We need our own Cat6 RJ45 keystone jack: the socket module that ends one four-pair cable and sits in a patch panel or wall plate. Our customers are network installers who fit them by the hundred, and we expect to sell about 1,000,000 a year. It goes into the standard keystone opening, 14.8 x 19.3 mm in 1.5 to 2 mm sheet, from behind and by hand, and a finger push of 15 N at most should free it. Jacks sit side by side in panels stacked one rack unit (44 mm) apart, so keep it within 17.5 mm wide, 35 mm long and 8 g.

In front it takes any plug to IEC 60603-7, and a latched cord must survive a 75 N tug. It has to pass Cat6 up to 250 MHz and carry 1.5 A a contact, because people run power over these. Cords mostly stay put, so reckon on a few dozen re-plugs in its life. At the back comes solid cable, 22 to 26 AWG, about 6 mm over the jacket and tied to the panel's bar. Installers use their ordinary 110 punch tool, which hits with about 150 N, and they want to redo a wire with the jack still in the panel. They also want the colour order in front of them, and to see afterwards that every wire is seated and cut. It lives indoors at 5 to 60 °C, and moulded plastics must be UL 94 V-0.

We're a connector maker, so tooling for this volume is normal for us. One limit to design around: our presses won't punch a slot narrower than 0.8 of the strip's thickness.

The designer's answer:

## What the panel, the plug and the punch tool ask

Sizes are in mm, with y rearward from the face and z up from the nose's underside.

- **Cord pull, 75 N forward.** It runs from the plug's latch into two small shoulders, then through the flange to the panel.
- **Punch, 150 N forward.** With the jack in its panel, this must also end at the flange. The flange is 16.7 wide and overlaps the opening by (16.7 − 14.8)/2 = 0.95 a side, before its edges are rounded.
- **Mass.** A solid block of 16.7 x 30 x 21 weighs about 11 g in plastic. To stay under 8 g, the body must be cored.
- **Crosstalk.** A standard plug splits pair 3-6 around pair 4-5, so the jack has to cancel what the plug adds.

## Wires in from the rear, in two rows

| Choice | Taken | Alternative | Why it loses |
|---|---|---|---|
| Punching direction | From behind, in line with the plug | From above | About 22 mm is free between stacked jacks, too little for a punch tool |
| Wire slots | Two rows of four | One row of eight | Eight contact pockets of 2.5 take 20 before any wall; the limit is 17.5 |
| Springs to wire contacts | Circuit board | One strip per way, end to end | A 1.5 pF coupling takes about 20 mm² between strips 0.4 apart in plastic, but 8 mm² across 0.2 of board laminate |
| Board position | Across the plug axis | Along it | The punch would load the solder joints sideways; across, the board is backed by the housing |

From front to rear, the order is housing, springs in their carrier, board, wire block and cap. The 14.4 x 18.4 board is clamped at y 16.4 to 18.0.

## A latch that has to bend in 7 mm

The jack hooks a fixed ramp under the lower edge of the opening and swings square. A sprung latch then snaps up in front of the upper edge. Between the hooks and the flange there is 9.9 − 7.8 = 2.1 for the sheet.

The latch's crest stands about 1.15 over the opening. A 1.0 leaf clamped rigidly 7.15 behind that crest would strain 1.5 x 1.0 x 1.15/7.15² = 3.4 %, which is past ABS's yield. So the leaf's root bridges two ears, and the bridges twist and share the bending.

A bumper lands on the nose's roof about 0.3 after the hook is clear, so a hard thumb cannot push the hook further. Behind its hook the leaf stands about 0.2 higher than the opening allows. It therefore stays lightly pressed and takes up rattle.

## Springs that undo the plug's crosstalk

Eight phosphor bronze strips, 0.4 thick and at 1.02 pitch, slope down at 19° into the port. They are 0.6 wide at the bend and 0.45 where they enter the plug and the comb. The comb's slots are 0.65, which leaves 0.1 a side.

A plug lifts each arm by about 0.55 and should get 1.3 N. The blade touches about 5 behind the bend, so the stress there is 6 x 1.3 x 5/(0.6 x 0.4²) = 410 MPa. It is about the same where the arm narrows. Spring-temper strip yields at 690.

Pairs 1-2, 4-5 and 7-8 cross just behind the bend, which turns their coupling with 3-6 against the plug's. The crossing strips run at heights 0.95 apart, so 0.55 stays open between their faces. Plate capacitors in the four-layer board are to do the rest; its copper isn't in the model yet.

## Gripping 0.40 to 0.64 copper

The thinnest wire is 0.40, so the slot of the insulation displacement contact (IDC) is 0.36. The press limit then allows strip of 0.36/0.8 = 0.45, and the contact uses all of it. Its tines are 0.92 wide. The soldered tab of 1.8 x 0.45 = 0.81 mm² nearly matches both tines together.

In the block, pointed posts split each pair and a 0.9 slot pinches the insulation. The tool cuts the wire on an anvil level with the slot's floor. The cap's sixteen pushers hold each wire down on both sides of its IDC. The cap is clear and has a notch at each wire end, so the installer can check seating and cutting. A label between the rows has room for the colour order.

## Pieces, materials and processes

| Piece | Material | Process | What it asks of the shape |
|---|---|---|---|
| Housing | ABS V-0 | Injection moulding, four slides | Drawn along the plug axis, 0.6° draft |
| IDC block | PC V-0 | Injection moulding | Slots and pockets along the pull; windows behind the hooks |
| Cap | PC V-0, clear | Injection moulding, polished | Straight pull; a window behind each clip's hook |
| Carrier | PBT-GF30 V-0 | Moulded round the springs | Flat strip where the mould shuts on it |
| Springs, 8 in three shapes | Phosphor bronze, 0.4, gold | Progressive die, reel plating | Inside bend radius of twice the thickness |
| IDC, 8 | Phosphor bronze, 0.45, tin | Progressive die, reel plating | Flat blank, round slot end |
| Board | FR4, 1.6, four layers | Etched, drilled, routed | Plated slots of 2 x 0.7 for the IDCs |
| Label | PET film, 0.1 | Steel-rule die | Rounded corners |

PC goes where the punch strikes and where one must see through. PBT with glass goes next to the soldering. No piece is bought finished; resin, strip, laminate and film come in as stock.

## Building it from the board outward

1. Mould the carrier round the eight springs.
2. Stand the IDCs in the board from the rear, and wave solder the bare front with the springs' holes masked.
3. Push the carrier's pegs and the springs' tails in from the front. A robot solders the tails from behind, between the IDC rows.
4. Slide this unit into the housing, with the spring tips in the comb.
5. Press the block on until its side tongues snap. Their hooks bear on leaning faces that draw the seam shut.
6. Stick on the label, test, and press on the cap.

## Check against the brief

- **Width, length, mass:** met, at 16.7 of 17.5, about 30.2 of 35 and 6.5 of 8 g.
- **Keystone opening:** met for the opening and for 1.5 sheet; 2 mm sheet is to be tested. The nose is 14.5 x 16 half way along. At the rounded blend between nose and flange the sheet has 2.05 with the jack centred, but only 1.85 with it hard to one side, so the blend must push the jack toward the middle. Failing that, the hooks must move at least 0.15 forward.
- **Release at 15 N or less:** to be tested; estimated at 5 to 10 N.
- **Plug fit:** to be checked. The port is 11.9 x 6.8 at its deep end and wider at the mouth; the standard's largest plug and latch must be laid into it.
- **75 N pull:** to be tested. Two shoulders of 1.12 x 1.15 give 75/2.58 = 29 MPa if the plug's latch covers them; ABS yields at about 42.
- **Cat6 to 250 MHz:** not met on the estimate, and the main risk. Near-end loss at 250 MHz is estimated at the required 46 dB with a mid-range plug, and up to 3 dB short with plugs at their limits. The capacitors will be trimmed on first articles, but that only centres the spread; the board also needs a second coupling stage, still to be worked out.
- **1.5 A:** to be tested. A spring of about 13 milliohms gives off 1.5² x 0.013 = 0.029 W, or 29 mW.
- **22 to 26 AWG:** to be tested. The slot is 0.04 under the thinnest wire.
- **Press limit:** met, with nothing to spare: 0.36/0.45 = 0.8. The strip can't have a plus tolerance.
- **6 mm cable:** met. The opening is 7.4 x 7. The clips close to about 5.8 at their tips while they snap, so the jacket must end short of them.
- **150 N punch, also in the panel:** the slots face the tool, but its way past the tied cable and the cap on it isn't shown and must be laid out; strength is to be tested.
- **Seating and cut visible:** met by the clear cap and its notches.
- **Colour order:** not met yet. The label has room for it, but its print is still to be drawn.
- **A few dozen re-plugs:** to be tested. The gold is a 0.08 µm flash, which would not last the 750 matings of a busy port.
- **5 to 60 °C and V-0:** the latch stays pressed, so its creep in ABS at 60 °C has to be worked out; V-0 needs grades that are rated at the thinnest walls here.
- **A million a year:** the processes suit it; the robot's time for eight million tails is yet to be reckoned.

Still open, but for the last two:

- The latch's bridges are estimated at 45 to 65 MPa, with more at their corners. That is over ABS's yield, so the latch takes a slight set. The bridges must be made longer; PC is the fallback.
- The block's tongues spread 0.4 over a free length of 3.4, so they strain 1.5 x 1.05 x 0.4/3.4² = 5 % or more. They do it once, but PC is usually allowed about 4 %, so they need lower hooks or more length, and then testing.
- A 22 AWG wire probably leaves a set in the tines, so a thinner wire should not follow it into the same slot. It may also press the tines' tips against the pocket, which leaves them about 0.2 a side. The tines need more length below the wire, or the buyer must be asked about that limit on rewiring.
- A six-way telephone plug, which the brief doesn't ask for, overbends springs 1 and 8.
- There is no cable clamp; the panel's bar does that job.

design.py (build123d, millimetres) builds the pieces and their assembly, and ends with product, the parts list, where each made piece names the folder of its shop programs. Its other words: bodies: what moves as one, the first standing still; joins: how the copies of a body hold; joints: a tree, each at 0 in the pose drawn; holds_by: the pair that keeps a setting, or hand, or load; flexible: thin and springy; stops: copies that meet at the end of a range; followers: pushed along until they touch; order: each copy with the way it comes from, and how far; show: about six seconds of the product at work; comes_out: pulls right out; part_of: the larger machine; limbs: a latch, tab or flap that bends as part of its piece; yearly: how many are made in a year; spec: the ratings, loads, sizes and flows of such a product; tools: tool points with their payload.

FILE: design.py
"""Category 6 RJ45 keystone jack, unshielded, 180 degree punch-down."""
from math import cos, radians, sin, tan

from build123d import *

# x runs across, y rearward from the face, z up from the underside of the nose.

DRAFT = 0.6
LEAN = tan(radians(DRAFT))
PLAY, SHUT = 0.1, 0.05  # a side: between two mouldings, and where a hook's tip or a mould's blade lies along a wall

# Housing: keystone nose, flange and panel catches
NOSE_W, NOSE_H, NOSE_L, NOSE_R, FACE_R = 14.5, 16, 9.9, 0.6, 0.25
WIDTH, TOP, SEAM_Y, EDGE_R = 16.7, 19.5, 16.4, 0.45
HEEL, HEEL_Y = 1.4, (13.2, 15.8)
EAR_X, EAR_Y, LIP_Y = 6.45, 13.7, 17.6
LATCH_W, LATCH_T, NECK_W, NECK_Y, ROOT_Y, RELIEF_Z = 12.2, 1.2, 10.6, 12.4, 14.7, 14.7
TIP_Y, TIP_T, TIP_R, HOOK_Y, HOOK_H = 5.45, 0.3, 0.15, 7.8, 1.25
LEAF_T, LEAF_Y = 0.95, 8.2  # the latch is hollowed to a leaf from beneath
BUMPER_W, BUMPER_L, BUMPER_Z = 4, 1, 17.55  # stops the latch on the roof once its hook is clear
LEAF_Z = TOP - LEAF_T - (LIP_Y - NECK_Y) * LEAN
RAMP_W, RAMP_LAND = 10, 0.6  # fixed keystone ramp under the nose
OPENING_W, OPENING_Y = 8.2, 11.8  # in the roof, under the latch
PANEL_W, PANEL_Z, RECESS = 12, (12.1, 15), 0.25
BADGE_D, BADGE_AT = 2.5, (5.35, 1.8)

# Port: RJ45 jack, IEC 60603-7
PORT_W, PORT_H, LEDGE_Z, LEAD_IN = 11.9, 6.8, 4, 0.2
SHOULDER_W, SHOULDER_Z, KEY_W, KEY_Z, CATCH_Y = 6.3, 1.9, 4.06, 1.15, 2.4
SILL_Z, SILL_Y = 0.7, 1.5  # the floor ramps up from the thin sill
CATCH_Z = 2.3  # the shoulders ramp up from the face instead of lying level, to give the plug's latch more to bear on
PITCH, WAYS = 1.02, 8
PIN_X = [(i - (WAYS - 1) / 2) * PITCH for i in range(WAYS)]
STOP_Y, COMB_T, COMB_SLOT, COMB_Z = 8.5, 1.2, 0.65, (7, 9.7)  # plug stop and comb
TOOTH_TIP, TOOTH_RIDGE = 0.15, 0.3  # the comb's teeth are ridged, to lead the contacts in
ROOM_W, ROOM_Y, RAIL_X, RAIL_Z = 12, 1.3, 4.3, (11.85, 15.05)  # rooms behind the port; its roof runs to the catch, and on as two rails
CORE_X, CORE_Z = (4.2, 6), (1.2, 3)  # coring in the ledges

# Spring contacts: pairs 1-2, 4-5 and 7-8 cross just behind their bows, which turns their crosstalk with 3-6 against the plug's
STRIP_T, STRIP_W, PIN_W, BEND_R, TAPER = 0.4, 0.6, 0.45, 0.8, 0.5
LOW_Z, STAGGER, CROSS_Y, JOGGLE_Y, SHANK_Y = 13.5, 0.95, (4, 5.4), 13.3, 15.4
CONTACTS = {"Low": (LOW_Z, LOW_Z, PITCH), "High": (LOW_Z + STAGGER, LOW_Z + STAGGER, -PITCH),
            "Middle": (LOW_Z + STAGGER / 2, LOW_Z - STAGGER, 0)}  # heights of back and tail, and the step sideways
KINDS = [list(CONTACTS)[i % 3] for i in range(WAYS)]
TAILS = [(x + CONTACTS[kind][2], CONTACTS[kind][1]) for x, kind in zip(PIN_X, KINDS)]
BOW_Y, ARM_Z, ARM_L, SLOPE = 2.9, 11.15, 7, 19
PRELOAD = {"Low": 1.2, "High": 2, "Middle": 1.2}  # degrees that the comb holds each arm up; a plug lifts it 0.55 more, at 1.3 N and 410 MPa
BOW_R = BEND_R + STRIP_T / 2
ARM_Y = BOW_Y + BOW_R * (1 - sin(radians(SLOPE)))
KNEE_Z = ARM_Z + (ARM_Y - BOW_Y) * tan(radians(SLOPE))
SEAT_Z = ARM_Z - (STOP_Y + COMB_T - ARM_Y) * tan(radians(SLOPE)) - STRIP_T / 2 / cos(radians(SLOPE))

# Carrier and board
CARRIER_Y, CHEEK_X, BAR_Y, BAR_Z, GATE_H = 3, 4.7, 12.5, 15.5, 0.8
PEG_D, PEG_HOLE, PEG_X, PEG_Z = 1.2, 1.3, 5.25, 13.1
BOARD_W, BOARD_Z, BOARD_T, BOARD_R = 14.4, (-0.2, 18.2), 1.6, 0.5
PIN_HOLE, TAB_HOLE, RING = 0.7, (2, 0.7), 0.15  # plated holes for the springs' tails, plated slots for the IDCs' tabs
TAIL_OUT, TAIL_ROOM, TAIL_SLOT = 0.5, 0.7, 1.8
FLOOR_Y = SEAM_Y + BOARD_T

# IDC block: wire slots for the 110 punch tool
BASE_Y, POST_Y, POST_R = 19.7, 28.4, 1.5
MID_Z, ROW_IN, ROW_OUT = 9.6, 4.3, 8.6
ROW_Z = [MID_Z + side * (ROW_IN + ROW_OUT) / 2 for side in (1, -1)]
SLOT_X, SLOT_W, SLOT_Y = (-5.75, -2.65, 2.65, 5.75), 0.9, 22.4
FUNNEL_W, FUNNEL_L = 2.6, 1.4
RIB_W, RIB_H, RIB_Y, ANVIL_W, ANVIL_H = 2.6, 0.5, 22.7, 1.4, 0.7
TONGUE_Y, TONGUE_Z, TONGUE_T = 13.45, (3.4, 14.5), 1.05
BARB, BARB_Y, BARB_H, WINDOW_W = 0.5, 14.6, 5, 1.2  # hooks inside the tongues
NIP, WEDGE = 0.03, 0.1  # the hooks bear on leaning faces, which draw the seam shut
SEAT_W, SEAT_D, GROOVE_Z = 2.2, 0.8, 5  # grooves and seats of the cap's clips
TONGUE_X = WIDTH / 2 - TONGUE_T

# Insulation displacement contacts for 22 to 26 AWG, square to the wire
IDC_T, IDC_W, IDC_L, IDC_R = 0.45, 2.2, 8.4, 0.2
GAP_W, GAP_END, MOUTH_W, MOUTH_L = 0.36, 1, 1.3, 1
TAB_W, POINT_W = 1.8, 1.2  # a solid tab, soldered in the board, with the section of both tines
JOINTS_W = 2 * (SLOT_X[-1] + RING) + TAB_HOLE[0]  # over the solder joints of one row
POCKET_T, POCKET_W, POCKET_Y, POCKET_MOUTH, TOOL_ROOM = 0.6, 2.5, 22, 1.2, (1.9, 2.7)
IDC_AT = [(x, z) for z in ROW_Z for x in SLOT_X]

# Cap
CAP_T, INNER_T = 1, 1.05
CAP_W, CAP_Y, INNER_Y, CAP_R, NAIL_W, NAIL_Y = 16.4, 22.9, 24, 1.2, 4.4, 28.6
BACK_Y, CREST_Y, CREST_Z, SADDLE_Y, BELLY_Y, BELLY_SAG = 29, 30.2, 5.7, 29.1, 27.4, 0.4
WIRE_D, WIRE_Y, LOBE_W, LOBE_H = 1.7, 23.3, 11.7, 3
CABLE_W, CABLE_H = 7.4, 7  # middle of the cable opening, for a jacket of 6 to 7
PUSHER_W, PUSHER_L, PUSHER_Y = 0.8, 0.7, 23.5  # they end on the wires' insulation
CLIP_W, CLIP_T, CLIP_GAP, CLIP_TIP, CLIP_Y = 2, 1.25, 4, 20.4, 22
CLIP_H, CLIP_BACK, CLIP_LAND, CLIP_Z = 0.7, 0.4, 0.2, GROOVE_Z - PLAY  # the hook, and the face that it stands on

LABEL_W, LABEL_H, LABEL_T, LABEL_R = 10, 7, 0.1, 0.8  # wiring label


def across(y, way=-1):
    """A sketch plane across the plug axis, facing the front or (way 1) the rear."""
    return Plane((0, y, 0), x_dir=(-way, 0, 0), z_dir=(0, way, 0))


def both_sides(half):
    """A closed outline from its right half."""
    return half + [(-u, v) for u, v in reversed(half)]


def drafted(xs, zs, y0, y1, mode=Mode.SUBTRACT, pair=False):
    """A rectangle sketched at y0 and extruded with draft to y1; pair repeats it on the other side."""
    with BuildSketch(across(y0, 1 if y1 > y0 else -1)) as section:
        with Locations([(side * sum(xs) / 2, sum(zs) / 2) for side in ((1, -1) if pair else (1,))]):
            Rectangle(xs[1] - xs[0], zs[1] - zs[0])
    return extrude(section.sketch, abs(y1 - y0), taper=DRAFT, mode=mode)


def about(size, middle=0):
    """The two limits of a size."""
    return middle - size / 2, middle + size / 2


def nose_growth(y):
    """What the draft adds to each side of the nose; it has its keystone size half way along."""
    return (y - NOSE_L / 2) * LEAN


def roof(y):
    return NOSE_H + nose_growth(y)


def make_port():
    """The room that the plug and its latch enter; it has its standard size at the deep end."""
    grow = STOP_Y * LEAN
    with BuildPart() as port:
        drafted(about(PORT_W + 2 * grow), (LEDGE_Z - grow, LEDGE_Z + PORT_H + grow), 0, STOP_Y, Mode.ADD)
        for width, mouth, floor in ((SHOULDER_W, SHOULDER_Z, CATCH_Z), (KEY_W, SILL_Z, KEY_Z)):
            with BuildSketch(Plane.YZ):
                Polygon((0, mouth), (SILL_Y, floor), (CATCH_Y, floor), (CATCH_Y, LEDGE_Z), (0, LEDGE_Z), align=None)
            extrude(amount=width / 2, both=True)
    return port.part


def make_hollow():
    """The way of the blade that moulds the underside of the latch's leaf."""
    return drafted(about(NECK_W), (TOP - 2 * LATCH_T, LEAF_Z), NECK_Y, LEAF_Y, Mode.ADD)


def make_housing():
    port, hollow = make_port(), make_hollow()
    under = TOP - LATCH_T
    with BuildPart() as nose:
        with BuildSketch(across(SEAM_Y)):
            with Locations((0, NOSE_H / 2)):
                RectangleRounded(NOSE_W + 2 * nose_growth(SEAM_Y), NOSE_H + 2 * nose_growth(SEAM_Y), NOSE_R)
        extrude(amount=SEAM_Y, taper=DRAFT)
        fillet(nose.faces().sort_by(Axis.Y)[0].edges(), FACE_R)
    with BuildPart() as latch:
        with BuildSketch(Plane.YZ) as side_view:
            Polygon((TIP_Y, under), (NECK_Y, under - (NECK_Y - TIP_Y) * LEAN), (NECK_Y, LEAF_Z), (LIP_Y, TOP - LEAF_T),
                    (LIP_Y, TOP), (HOOK_Y, TOP), (HOOK_Y, TOP + HOOK_H), (TIP_Y, under + TIP_T), align=None)
            fillet(side_view.vertices().group_by(Axis.X)[0], TIP_R)
            fillet(side_view.vertices().sort_by(Axis.Y)[-1], FACE_R)
        extrude(amount=WIDTH / 2, both=True)
        add(hollow, mode=Mode.SUBTRACT)
        drafted(about(BUMPER_W), (BUMPER_Z, LEAF_Z), LEAF_Y, LEAF_Y - BUMPER_L, Mode.ADD)
        with BuildSketch() as plan:
            Polygon(both_sides([(LATCH_W / 2, TIP_Y), (LATCH_W / 2, NECK_Y), (NECK_W / 2, NECK_Y), (NECK_W / 2, ROOT_Y),
                                (TONGUE_X - PLAY, ROOT_Y), (TONGUE_X - PLAY, LIP_Y)]), align=None)
            fillet(plan.vertices().group_by(Axis.Y)[-2].sort_by(Axis.X)[1:3], EDGE_R)
        extrude(amount=TOP + HOOK_H, mode=Mode.INTERSECT)
    with BuildPart() as housing:
        # Flange, with its heel below and its ears above
        with BuildSketch(Plane.YZ):
            Polygon((NOSE_L, -nose_growth(NOSE_L)), (HEEL_Y[0], -nose_growth(HEEL_Y[0])), (HEEL_Y[1], -HEEL), (SEAM_Y, -HEEL),
                    (SEAM_Y, TOP), (EAR_Y, TOP), (EAR_Y, roof(EAR_Y)), (NOSE_L, roof(NOSE_L)), align=None)
        extrude(amount=WIDTH / 2, both=True)
        fillet(housing.edges().filter_by(lambda e: 1 < e.center().Z and e.center().Y < SEAM_Y - 0.1), EDGE_R)
        with BuildSketch(Plane.YZ):
            Polygon((NOSE_L, roof(NOSE_L)), (SEAM_Y, roof(SEAM_Y)), (SEAM_Y, TOP), (NOSE_L, TOP), align=None)
        extrude(amount=EAR_X, both=True, mode=Mode.SUBTRACT)
        # Nose, blended into the flange
        add(nose.part)
        with BuildSketch(Plane.XY.offset(NOSE_R)):
            blend = NOSE_W + 2 * (nose_growth(NOSE_L - FACE_R) + FACE_R)
            with Locations((0, NOSE_L - FACE_R)):
                Rectangle(blend, 2 * FACE_R, align=(Align.CENTER, Align.MIN))
                with GridLocations(blend, 0, 2, 1):
                    Circle(FACE_R, mode=Mode.SUBTRACT)
        extrude(amount=NOSE_H - 2 * NOSE_R)
        # Fixed ramp
        with BuildSketch(Plane.YZ):
            Polygon((TIP_Y, 0), (HOOK_Y - RAMP_LAND, -HEEL), (HOOK_Y, -HEEL), (HOOK_Y, KEY_Z), (TIP_Y, KEY_Z), align=None)
        extrude(amount=RAMP_W / 2, both=True)
        # Port, lead-in and the two recesses of the face
        add(port, mode=Mode.SUBTRACT)
        chamfer(housing.faces().sort_by(Axis.Y)[0].inner_wires()[0].edges(), LEAD_IN)
        with BuildSketch(across(0)):
            with Locations((0, sum(PANEL_Z) / 2)):
                Rectangle(PANEL_W, PANEL_Z[1] - PANEL_Z[0])
            with Locations(BADGE_AT):
                Circle(BADGE_D / 2)
        extrude(amount=-RECESS, mode=Mode.SUBTRACT)
        # Cored from the rear: latch channel, room behind the comb, ledges, contact room, carrier guides, room for the IDCs' joints
        grow = (SEAM_Y - CATCH_Y) * LEAN
        drafted(about(SHOULDER_W + 2 * grow), (KEY_Z - grow, COMB_Z[0]), SEAM_Y, CATCH_Y)
        drafted(about(ROOM_W), (CORE_Z[0], LEDGE_Z + PORT_H), SEAM_Y, STOP_Y + COMB_T)
        drafted(CORE_X, CORE_Z, SEAM_Y, ROOM_Y, pair=True)
        drafted(about(2 * RAIL_X), (COMB_Z[1] - (SEAM_Y - STOP_Y) * LEAN, RAIL_Z[1]), SEAM_Y, CATCH_Y)
        drafted(about(ROOM_W), RAIL_Z, SEAM_Y, ROOM_Y)
        drafted(about(ROOM_W + 4 * PLAY), (PEG_Z - PLAY, PEG_Z + GATE_H + PLAY), SEAM_Y, BAR_Y)  # for the stub of the carrier's gate
        drafted(about(OPENING_W), (RELIEF_Z - 1, TOP + 1), SEAM_Y, OPENING_Y)
        for zs in ((RELIEF_Z, ROW_Z[0] + TAIL_SLOT / 2), about(TAIL_SLOT, ROW_Z[1])):
            drafted(about(JOINTS_W), zs, SEAM_Y, SEAM_Y - TAIL_ROOM)
        with BuildSketch(across(STOP_Y, 1)):
            with Locations([(x, 0) for x in PIN_X]):
                Polygon(both_sides([(COMB_SLOT / 2, SEAT_Z), (COMB_SLOT / 2, COMB_Z[1] - TOOTH_RIDGE),
                                    ((PITCH - TOOTH_TIP) / 2, COMB_Z[1]), ((PITCH - TOOTH_TIP) / 2, RAIL_Z[0])]), align=None)
        extrude(amount=COMB_T, mode=Mode.SUBTRACT)
        # Relief slots, and the panel latch; its root bridges the ears and twists, which spares the neck
        with BuildSketch(Plane.XY.offset(RELIEF_Z)):
            with GridLocations(NECK_W / 2 + EAR_X, 0, 2, 1), Locations((0, (NECK_Y + ROOT_Y) / 2)):
                Rectangle(EAR_X - NECK_W / 2, ROOT_Y - NECK_Y)
        extrude(amount=under - RELIEF_Z, mode=Mode.SUBTRACT)
        add(latch.part)
        for side in (1, -1):
            fillet(housing.edges().sort_by_distance((side * EAR_X, (ROOT_Y + SEAM_Y) / 2, LEAF_Z))[0], FACE_R)
        # Seats of the block's tongues and hooks
        for side in (1, -1):
            with BuildSketch(Plane.YZ.offset(side * WIDTH / 2)):
                with Locations((TONGUE_Y - PLAY, sum(TONGUE_Z) / 2)):
                    Rectangle(SEAM_Y - TONGUE_Y + PLAY, TONGUE_Z[1] - TONGUE_Z[0] + 2 * PLAY, align=(Align.MIN, Align.CENTER))
            extrude(amount=-side * (TONGUE_T + PLAY), mode=Mode.SUBTRACT)
        with BuildSketch(Plane.XY.offset(MID_Z)):
            floor = TONGUE_X - BARB - SHUT
            Polygon((TONGUE_X, TONGUE_Y - PLAY), (TONGUE_X, BARB_Y - NIP + WEDGE), (floor, BARB_Y - NIP), (floor, TONGUE_Y - PLAY), align=None)
            mirror(about=Plane.YZ)
        extrude(amount=BARB_H / 2 + 2 * PLAY, both=True, mode=Mode.SUBTRACT)
    return housing.part


def make_hook_windows():
    """The ways of the blades that mould the hooks inside the tongues."""
    return drafted((TONGUE_X - WINDOW_W, TONGUE_X + 1.5 * SHUT), about(BARB_H + 4 * SHUT, MID_Z), BASE_Y, BARB_Y, Mode.ADD, pair=True)


def make_clip_seats():
    """Pockets in the middle posts, whose rear edges the cap's clips catch."""
    return [drafted(about(SEAT_W), about(2 * SEAT_D, MID_Z + side * GROOVE_Z), FLOOR_Y, CLIP_Y, Mode.ADD) for side in (1, -1)]


def make_block():
    windows, seats = make_hook_windows(), make_clip_seats()
    with BuildPart() as block:
        # Base and two rows of posts
        half = [(ROW_OUT, BASE_Y), (ROW_OUT - (POST_Y - BASE_Y) * LEAN, POST_Y), (ROW_IN + (POST_Y - BASE_Y) * LEAN, POST_Y), (ROW_IN, BASE_Y)]
        with BuildSketch(Plane.YZ) as side_view:
            rows = [(y, MID_Z + z) for z, y in reversed(both_sides(half))]
            Polygon((SEAM_Y, -HEEL), (BASE_Y, -HEEL + (BASE_Y - SEAM_Y) * LEAN), *rows,
                    (BASE_Y, TOP - (BASE_Y - SEAM_Y) * LEAN), (SEAM_Y, TOP), align=None)
            tips = side_view.vertices().group_by(Axis.X)[-1].sort_by(Axis.Y)
            fillet([tips[0], tips[-1]], POST_R)
            fillet(side_view.vertices().sort_by_distance((BASE_Y, TOP, 0))[0], EDGE_R)
        extrude(amount=WIDTH / 2, both=True)
        drafted(about(WIDTH), (-HEEL - 1, TOP + 1), SEAM_Y, POST_Y, Mode.INTERSECT)
        # A rib on each middle post, and under each wire slot the anvil that the tool cuts the wire on
        for side in (1, -1):
            drafted(about(RIB_W), about(2 * RIB_H, MID_Z + side * ROW_OUT), BASE_Y, RIB_Y, Mode.ADD)
            for x in SLOT_X[2:]:
                drafted(about(ANVIL_W, x), about(2 * ANVIL_H, MID_Z + side * ROW_OUT), BASE_Y, SLOT_Y, Mode.ADD, pair=True)
        # Pockets for the board, the housing's lip and the soldered tails
        with BuildSketch(across(SEAM_Y, 1)):
            with Locations((0, sum(BOARD_Z) / 2)):
                Rectangle(2 * TONGUE_X, BOARD_Z[1] - BOARD_Z[0] + 2 * PLAY)
        extrude(amount=BOARD_T, mode=Mode.SUBTRACT)
        with BuildSketch(across(SEAM_Y, 1)):
            with Locations((0, TOP)):
                Rectangle(2 * TONGUE_X, 2 * (TOP - BOARD_Z[1]))
        extrude(amount=LIP_Y - SEAM_Y, mode=Mode.SUBTRACT)
        drafted(about(2 * PEG_X + TAIL_SLOT), about(2 * STAGGER + PEG_D, LOW_Z), FLOOR_Y, FLOOR_Y + TAIL_ROOM)
        # Tongues, each with a hook and the window that moulds it
        drafted((TONGUE_X, WIDTH / 2), TONGUE_Z, SEAM_Y, TONGUE_Y, Mode.ADD, pair=True)
        tips = block.edges().group_by(Axis.Y)[0].sort_by(Axis.X)
        fillet([tips[0], tips[-1]], FACE_R)
        with BuildSketch(Plane.XY.offset(MID_Z)):
            Polygon((TONGUE_X + SHUT, TONGUE_Y), (TONGUE_X + SHUT, BARB_Y), (TONGUE_X - BARB, BARB_Y),
                    (TONGUE_X - BARB, BARB_Y - BARB), align=None)
            mirror(about=Plane.YZ)
        extrude(amount=BARB_H / 2, both=True)
        add(windows, mode=Mode.SUBTRACT)
        # Wire slots with their funnels, and the pockets of the IDCs with their lead-ins
        mouth = SLOT_W / 2 + (POST_Y - SLOT_Y) * LEAN
        with BuildSketch(Plane.XY.offset(MID_Z)):
            with Locations([(x, 0) for x in SLOT_X]):
                Polygon(both_sides([(SLOT_W / 2, SLOT_Y + SLOT_W / 2), (mouth, POST_Y - FUNNEL_L), (FUNNEL_W / 2, POST_Y)]), align=None)
                with Locations((0, SLOT_Y + SLOT_W / 2)):
                    Circle(SLOT_W / 2)
        extrude(amount=ROW_OUT, both=True, mode=Mode.SUBTRACT)
        for y, way in ((FLOOR_Y, 1), (POST_Y, -1)):
            grow = 2 * abs(POCKET_Y - y) * LEAN
            with BuildSketch(across(y, way)):
                with Locations(IDC_AT):
                    Rectangle(POCKET_W + grow, POCKET_T + grow)
            extrude(amount=abs(POCKET_Y - y), taper=DRAFT, mode=Mode.SUBTRACT)
        for at in IDC_AT:
            for y, size in ((FLOOR_Y, (POCKET_W + 2 * PLAY, POCKET_MOUTH)), (FLOOR_Y + POCKET_MOUTH, (IDC_W, IDC_T))):
                with BuildSketch(across(y)), Locations(at):
                    Rectangle(*size)
            loft(mode=Mode.SUBTRACT)
        with BuildSketch(across(POST_Y)):
            with Locations(IDC_AT):
                Rectangle(*TOOL_ROOM)
        extrude(amount=POST_Y - POCKET_Y, taper=DRAFT, mode=Mode.SUBTRACT)
        # Grooves that keep the cap's clips out of the cable's way, and their seats, cored through the floor
        grow = 2 * (POST_Y - CLIP_Y) * LEAN
        drafted(about(SEAT_W + grow), about(2 * GROOVE_Z + grow, MID_Z), POST_Y, BASE_Y)
        add(seats, mode=Mode.SUBTRACT)
    return block.part


def make_clip_window():
    """The way of the blade that moulds the back of a clip's hook."""
    return drafted(about(SEAT_W), (CLIP_Z - 2 * SHUT, GROOVE_Z + SEAT_D), CREST_Y + SHUT, CLIP_Y - CLIP_BACK, Mode.ADD)

def make_cap():
    """Built about the middle of the cable opening."""
    window = make_clip_window()
    outer, inner, side = ROW_OUT + PLAY, ROW_IN - PLAY, CAP_W / 2
    slant = (POST_Y - CAP_Y) * LEAN
    belly = (BELLY_Y + BELLY_SAG, inner - INNER_T - slant)
    back = (BACK_Y, outer + CAP_T + slant)
    with BuildPart() as cap:
        # Upper half of the saddled plate, with a wall on each side of the row
        with BuildSketch(Plane.YZ) as side_view:
            with BuildLine():
                Polyline(back, (POST_Y, back[1]), (CAP_Y, outer + CAP_T), (CAP_Y, outer), (POST_Y, outer - slant),
                         (POST_Y, inner + slant), (INNER_Y, inner), (INNER_Y, inner - INNER_T), belly)
                TangentArc((BELLY_Y, 0), belly, tangent=(0, 1))
                Line((BELLY_Y, 0), (SADDLE_Y, 0))
                Spline((SADDLE_Y, 0), (CREST_Y, CREST_Z), back, tangents=((0, 1), (-0.55, 1)))
            make_face()
            fillet(side_view.vertices().sort_by_distance((POST_Y, outer, 0))[0], CAP_R)
        extrude(amount=side, both=True)
        with BuildSketch():
            Polygon(both_sides([(side - slant, CAP_Y), (side, POST_Y), (side, CREST_Y + 1)]), align=None)
        extrude(amount=TOP, mode=Mode.INTERSECT)
        # Wire pushers, one each side of every IDC
        for x in SLOT_X[2:]:
            drafted(about(PUSHER_W, x), (ROW_OUT - PUSHER_L, outer + CAP_T / 2), POST_Y, PUSHER_Y, Mode.ADD, pair=True)
            drafted(about(PUSHER_W, x), (inner - INNER_T / 2, ROW_IN + PUSHER_L), POST_Y, PUSHER_Y, Mode.ADD, pair=True)
        # Notches for the wire ends, and a nail notch in the rear edge
        with BuildSketch(Plane.XY.offset(ROW_OUT)):
            with Locations([(x, WIRE_Y - WIRE_D / 2) for x in SLOT_X]):
                SlotCenterToCenter(WIRE_D, WIRE_D, rotation=90)
        extrude(amount=2 * CAP_T, mode=Mode.SUBTRACT)
        drafted(about(NAIL_W), (outer, TOP), CREST_Y, NAIL_Y)
        # Clip in a gap of the inner wall; both faces of its hook slope, so that it pulls off
        drafted(about(CLIP_GAP), (0, ROW_IN + 1), CAP_Y, POST_Y)
        with BuildSketch(Plane.YZ):
            Polygon((CLIP_TIP, CLIP_Z - CLIP_T), (POST_Y, CLIP_Z - CLIP_T - (POST_Y - CLIP_TIP) * LEAN), (POST_Y, CLIP_Z), (CLIP_TIP, CLIP_Z), align=None)
        extrude(amount=CLIP_W / 2, both=True)
        add(window, mode=Mode.SUBTRACT)
        with BuildSketch(Plane.YZ):
            crest, slope = (CLIP_Y - CLIP_BACK, CLIP_Z + CLIP_H), CLIP_BACK / (CLIP_H - PLAY)
            Polygon((CLIP_TIP, CLIP_Z), (crest[0] - CLIP_LAND, crest[1]), crest, (crest[0] + 2 * CLIP_H * slope, CLIP_Z - CLIP_H), align=None)
        extrude(amount=CLIP_W / 2, both=True)
        mirror(about=Plane.XY)
        # Cable opening
        with BuildSketch(across(CREST_Y)):
            SlotOverall(CABLE_W, CABLE_H)
            SlotOverall(LOBE_W, LOBE_H)
        extrude(amount=CREST_Y - BELLY_Y, mode=Mode.SUBTRACT)
    return cap.part


def contact_corners(kind):
    """From the tail forward, up a joggle if the back lies higher, round two bends and back down to the comb."""
    (back, tail, _), slope = CONTACTS[kind], radians(SLOPE)
    joggle = [(JOGGLE_Y + back - tail, tail), (JOGGLE_Y, back)] if tail < back else []
    return [(FLOOR_Y + TAIL_OUT, tail), *joggle, (BOW_Y, back), (BOW_Y, KNEE_Z), (ARM_Y + ARM_L * cos(slope), ARM_Z - ARM_L * sin(slope))]


def contact_plan(kind):
    """Middle, place and width of the strip from its tail to its bow."""
    step = CONTACTS[kind][2]
    return [(step, FLOOR_Y + TAIL_OUT, PIN_W), (step, SHANK_Y + TAPER, PIN_W), (step, SHANK_Y, STRIP_W),
            (step, CROSS_Y[1], STRIP_W), (0, CROSS_Y[0], STRIP_W), (0, ROOM_Y, STRIP_W)]


def make_contact(kind):
    """Wide where it bends, and narrow where it enters the plug and the board."""
    arm = [(0, SEAM_Y, PIN_W), (0, ARM_Y + TAPER, PIN_W), (0, ARM_Y, STRIP_W), (0, ROOM_Y, STRIP_W)]
    with BuildPart() as outline:
        for plan, reach in ((contact_plan(kind), TOP), (arm, -TOP)):
            with BuildSketch(Plane.XY.offset(ARM_Z + BOW_R)):
                Polygon([(x - w / 2, y) for x, y, w in plan] + [(x + w / 2, y) for x, y, w in reversed(plan)], align=None)
            extrude(amount=reach)
    with BuildPart() as contact:
        with BuildLine(Plane.YZ) as path:
            FilletPolyline(contact_corners(kind), radius=BOW_R)
        with BuildSketch(across(FLOOR_Y + TAIL_OUT)):
            with Locations((0, CONTACTS[kind][1])):
                Rectangle(3 * PITCH, STRIP_T)
        sweep(path=path.wire())
        add(outline.part, mode=Mode.INTERSECT)
    return contact.part


def make_low_contact():
    return make_contact("Low")


def make_middle_contact():
    return make_contact("Middle")


def make_high_contact():
    return make_contact("High")


def lead_frame():
    """The eight contacts as they lie in the carrier."""
    return [Location((x, 0, 0)) * make_contact(kind) for x, kind in zip(PIN_X, KINDS)]


def make_carrier():
    contacts = lead_frame()
    with BuildPart() as carrier:
        # A bar that is moulded round the contacts and rises into the roof's opening, and two cheeks that run in the housing
        drafted(about(ROOM_W - 2 * SHUT), (RAIL_Z[0] + SHUT, RAIL_Z[1] - SHUT), SEAM_Y, CARRIER_Y, Mode.ADD)
        drafted(about(OPENING_W - 2 * PLAY), (LOW_Z, BAR_Z), SEAM_Y, BAR_Y, Mode.ADD)
        with BuildSketch(across(BAR_Y)):
            Rectangle(2 * CHEEK_X, 2 * TOP)
        extrude(amount=BAR_Y, mode=Mode.SUBTRACT)
        chamfer(carrier.edges().group_by(Axis.Y)[0], LEAD_IN)
        # Pegs that lead the tails into the board
        with BuildSketch(across(SEAM_Y, 1)), Locations((PEG_X, PEG_Z), (-PEG_X, PEG_Z)):
            Circle(PEG_D / 2)
        extrude(amount=BOARD_T + TAIL_OUT + PLAY)
        chamfer(carrier.edges().group_by(Axis.Y)[-1], LEAD_IN)
        add(contacts, mode=Mode.SUBTRACT)
    return carrier.part


def idc_flank():
    """One edge of the IDC, from its point up the tab to the shoulder."""
    return [(POINT_W / 2, -BOARD_T - TAIL_OUT), (TAB_W / 2, -BOARD_T), (TAB_W / 2, 0), (IDC_W / 2, 0)]


def make_idc():
    """Flat, with the shoulders that stand on the board at y = 0."""
    with BuildPart() as idc:
        with BuildSketch(Plane.XY.offset(-IDC_T / 2)) as blank:
            tine = [(IDC_W / 2, IDC_L), (MOUTH_W / 2, IDC_L), (GAP_W / 2, IDC_L - MOUTH_L), (GAP_W / 2, GAP_END)]
            Polygon(both_sides(idc_flank() + tine), align=None)
            fillet(blank.vertices().group_by(Axis.Y)[-1], IDC_R)
            with Locations((0, GAP_END)):
                Circle(GAP_W / 2, mode=Mode.SUBTRACT)
        extrude(amount=IDC_T)
    return idc.part


def make_board():
    with BuildPart() as board:
        with BuildSketch():
            with Locations((0, sum(BOARD_Z) / 2)):
                RectangleRounded(BOARD_W, BOARD_Z[1] - BOARD_Z[0], BOARD_R)
            with GridLocations(BOARD_W, 0, 2, 1), Locations((0, MID_Z)):  # the block's hooks pass here
                SlotCenterToCenter(BARB_H, 2 * BOARD_R, rotation=90, mode=Mode.SUBTRACT)
            with Locations(TAILS):
                Circle(PIN_HOLE / 2, mode=Mode.SUBTRACT)
            with Locations(IDC_AT):
                SlotOverall(*TAB_HOLE, mode=Mode.SUBTRACT)
            with Locations((PEG_X, PEG_Z), (-PEG_X, PEG_Z)):
                Circle(PEG_HOLE / 2, mode=Mode.SUBTRACT)
        extrude(amount=BOARD_T)
    return board.part


def make_label():
    with BuildPart() as label:
        with BuildSketch():
            RectangleRounded(LABEL_W, LABEL_H, LABEL_R)
        extrude(amount=LABEL_T)
    return label.part


if __name__ == "__main__":
    low, high, middle, idc = make_low_contact(), make_high_contact(), make_middle_contact(), make_idc()
    assembly = Compound(children=[
        Location((0, 0, HEEL)) * make_housing(),  # Housing-1
        Location((0, 0, HEEL)) * make_block(),  # IDC block-1
        Location((0, 0, HEEL + MID_Z)) * make_cap(),  # Cap-1
        Location((0, FLOOR_Y, HEEL), (90, 0, 0)) * make_board(),  # Board-1
        Location((0, 0, HEEL)) * make_carrier(),  # Carrier-1
        *[Location((x, 0, HEEL)) * low for x in PIN_X[::3]],  # Low spring contact
        *[Location((x, 0, HEEL)) * high for x in PIN_X[1::3]],  # High spring contact
        *[Location((x, 0, HEEL)) * middle for x in PIN_X[2::3]],  # Middle spring contact
        *[Location((x, FLOOR_Y, HEEL + z)) * idc for x, z in IDC_AT],  # IDC
        Location((0, BASE_Y, HEEL + MID_Z), (-90, 0, 0)) * make_label(),  # Label-1
    ])

SPRINGS = [f"{kind} spring contact-{i // 3 + 1}" for i, kind in enumerate(KINDS)]
IDCS = [f"IDC-{n}" for n in range(1, WAYS + 1)]
CLIPS = (("upper clip", 1), ("lower clip", -1))
FLEX = 5.5  # degrees that lift a clip's hook over its post
RATED_AMPS, PLUG_PULL, PUNCH = 1.5, 75, 150
PRESS = 11.8  # degrees that bring the latch's bumper down on the nose; 9.5 let its hook through the panel

product = {
    "name": "Category 6 RJ45 keystone jack",
    "yearly": 1000000,
    "part_of": "patch panel",
    "pieces": {
        "Housing": {"folder": "housing", "material": "ABS V0", "finish": "#1470b4 plastic"},
        "IDC block": {"folder": "idc_block", "material": "PC V0", "finish": "white plastic"},
        "Cap": {"folder": "cap", "material": "PC V0", "finish": "#a8937f clear"},
        "Board": {"folder": "board", "material": "FR4", "finish": "black plastic"},
        "Carrier": {"folder": "carrier", "material": "PBT-GF30 V0", "finish": "black plastic"},
        "Low spring contact": {"folder": "low_contact", "material": "phosphor bronze", "finish": "gold", "flexible": True},
        "High spring contact": {"folder": "high_contact", "material": "phosphor bronze", "finish": "gold", "flexible": True},
        "Middle spring contact": {"folder": "middle_contact", "material": "phosphor bronze", "finish": "gold", "flexible": True},
        "IDC": {"folder": "idc", "material": "phosphor bronze", "finish": "tin"},
        "Label": {"folder": "label", "material": "PET", "finish": "white plastic"},
    },
    "bodies": {"jack": [], "cap": ["Cap-1"]},
    "joints": [{"name": "cap", "type": "slide", "on": "jack", "moves": "cap", "at": [0, POST_Y, HEEL + MID_Z], "axis": [0, 1, 0], "range": [0, 10],
                "comes_out": True, "holds_by": ["upper clip", "IDC block-1"]}],  # the lower clip holds it as much
    "joins": [["IDC block-1", "Housing-1", "snap"], ["Cap-1", "IDC block-1", "snap"], ["Label-1", "IDC block-1", "glue"],
              *[["Carrier-1", contact, "overmould"] for contact in SPRINGS], *[[contact, "Board-1", "solder"] for contact in SPRINGS + IDCS]],
    "limbs": [{"name": "latch", "of": "Housing-1", "box": [[-EAR_X + PLAY, TIP_Y - 1, BUMPER_Z - PLAY], [EAR_X - PLAY, ROOT_Y, TOP + HOOK_H + 1]],
               "at": [0, ROOT_Y, HEEL + TOP - LEAF_T / 2], "axis": [1, 0, 0], "range": [0, PRESS]},
              *[{"name": name, "of": "Cap-1", "box": [[-SEAT_W / 2, CLIP_TIP - 1, min(0, side * (GROOVE_Z + SEAT_D))], [SEAT_W / 2, POST_Y - PLAY, max(0, side * (GROOVE_Z + SEAT_D))]],
                 "at": [0, POST_Y - PLAY, HEEL + MID_Z + side * (CLIP_Z - CLIP_T / 2)], "axis": [side, 0, 0], "range": [0, FLEX]} for name, side in CLIPS]],
    "stops": [{"joint": "latch", "at": PRESS, "between": ["latch", "Housing-1"]}],
    "followers": [{"joint": name, "between": [name, "IDC block-1"], "toward": -1} for name, _ in CLIPS],
    "order": [
        {"group": "contact set", "steps": [
            {"put": SPRINGS},
            {"put": ["Carrier-1"], "from": [0, 0, 1], "travel": 10}]},  # moulded round them
        {"group": "insert", "steps": [
            {"put": ["Board-1"]},
            {"put": IDCS, "from": [0, 1, 0], "travel": 10},  # a jig holds them while the bare front face is wave soldered, with the springs' holes masked
            {"put": ["@contact set"], "from": [0, -1, 0], "travel": 10}]},  # then a robot solders its tails, between the rows of IDCs
        {"put": ["Housing-1"]},
        {"put": ["@insert"], "from": [0, 1, 0], "travel": 35},
        {"put": ["IDC block-1"], "from": [0, 1, 0], "travel": 60},
        {"put": ["Label-1"], "from": [0, 1, 0], "travel": 70},
        {"put": ["Cap-1"], "from": [0, 1, 0], "travel": 75}],
    "show": [{"move": {"cap": 10}, "seconds": 1.5}, {"move": {"cap": 0}, "seconds": 1.5},
             {"move": {"latch": PRESS}, "seconds": 1.4}, {"move": {"latch": 0}, "seconds": 1}],
    "spec": {"mates": [["Housing-1", "keystone jack"], ["Housing-1", "RJ45 jack"]],
             # It leaves the panel by hand, but a new jack's wires need a punch tool; it tilts about its fixed ramp before it comes straight out
             "swap": {"pull": [0, 1, 0], "grip": "IDC block-1", "release": "latch", "tools": True},
             "amps": {copy: RATED_AMPS for copy in (*SPRINGS[:3], IDCS[0])},
             "loads": [{"on": "Housing-1", "newtons": PLUG_PULL, "way": [0, -1, 0], "at": [(SHOULDER_W + KEY_W) / 4, CATCH_Y, HEEL + CATCH_Z]},
                       {"on": "IDC block-1", "newtons": PUNCH, "way": [0, -1, 0], "at": [SLOT_X[2], SLOT_Y, HEEL + ROW_Z[0]]}],
             "size": [WIDTH, CREST_Y, HEEL + TOP + HOOK_H - FACE_R], "grams": 6.5},
}
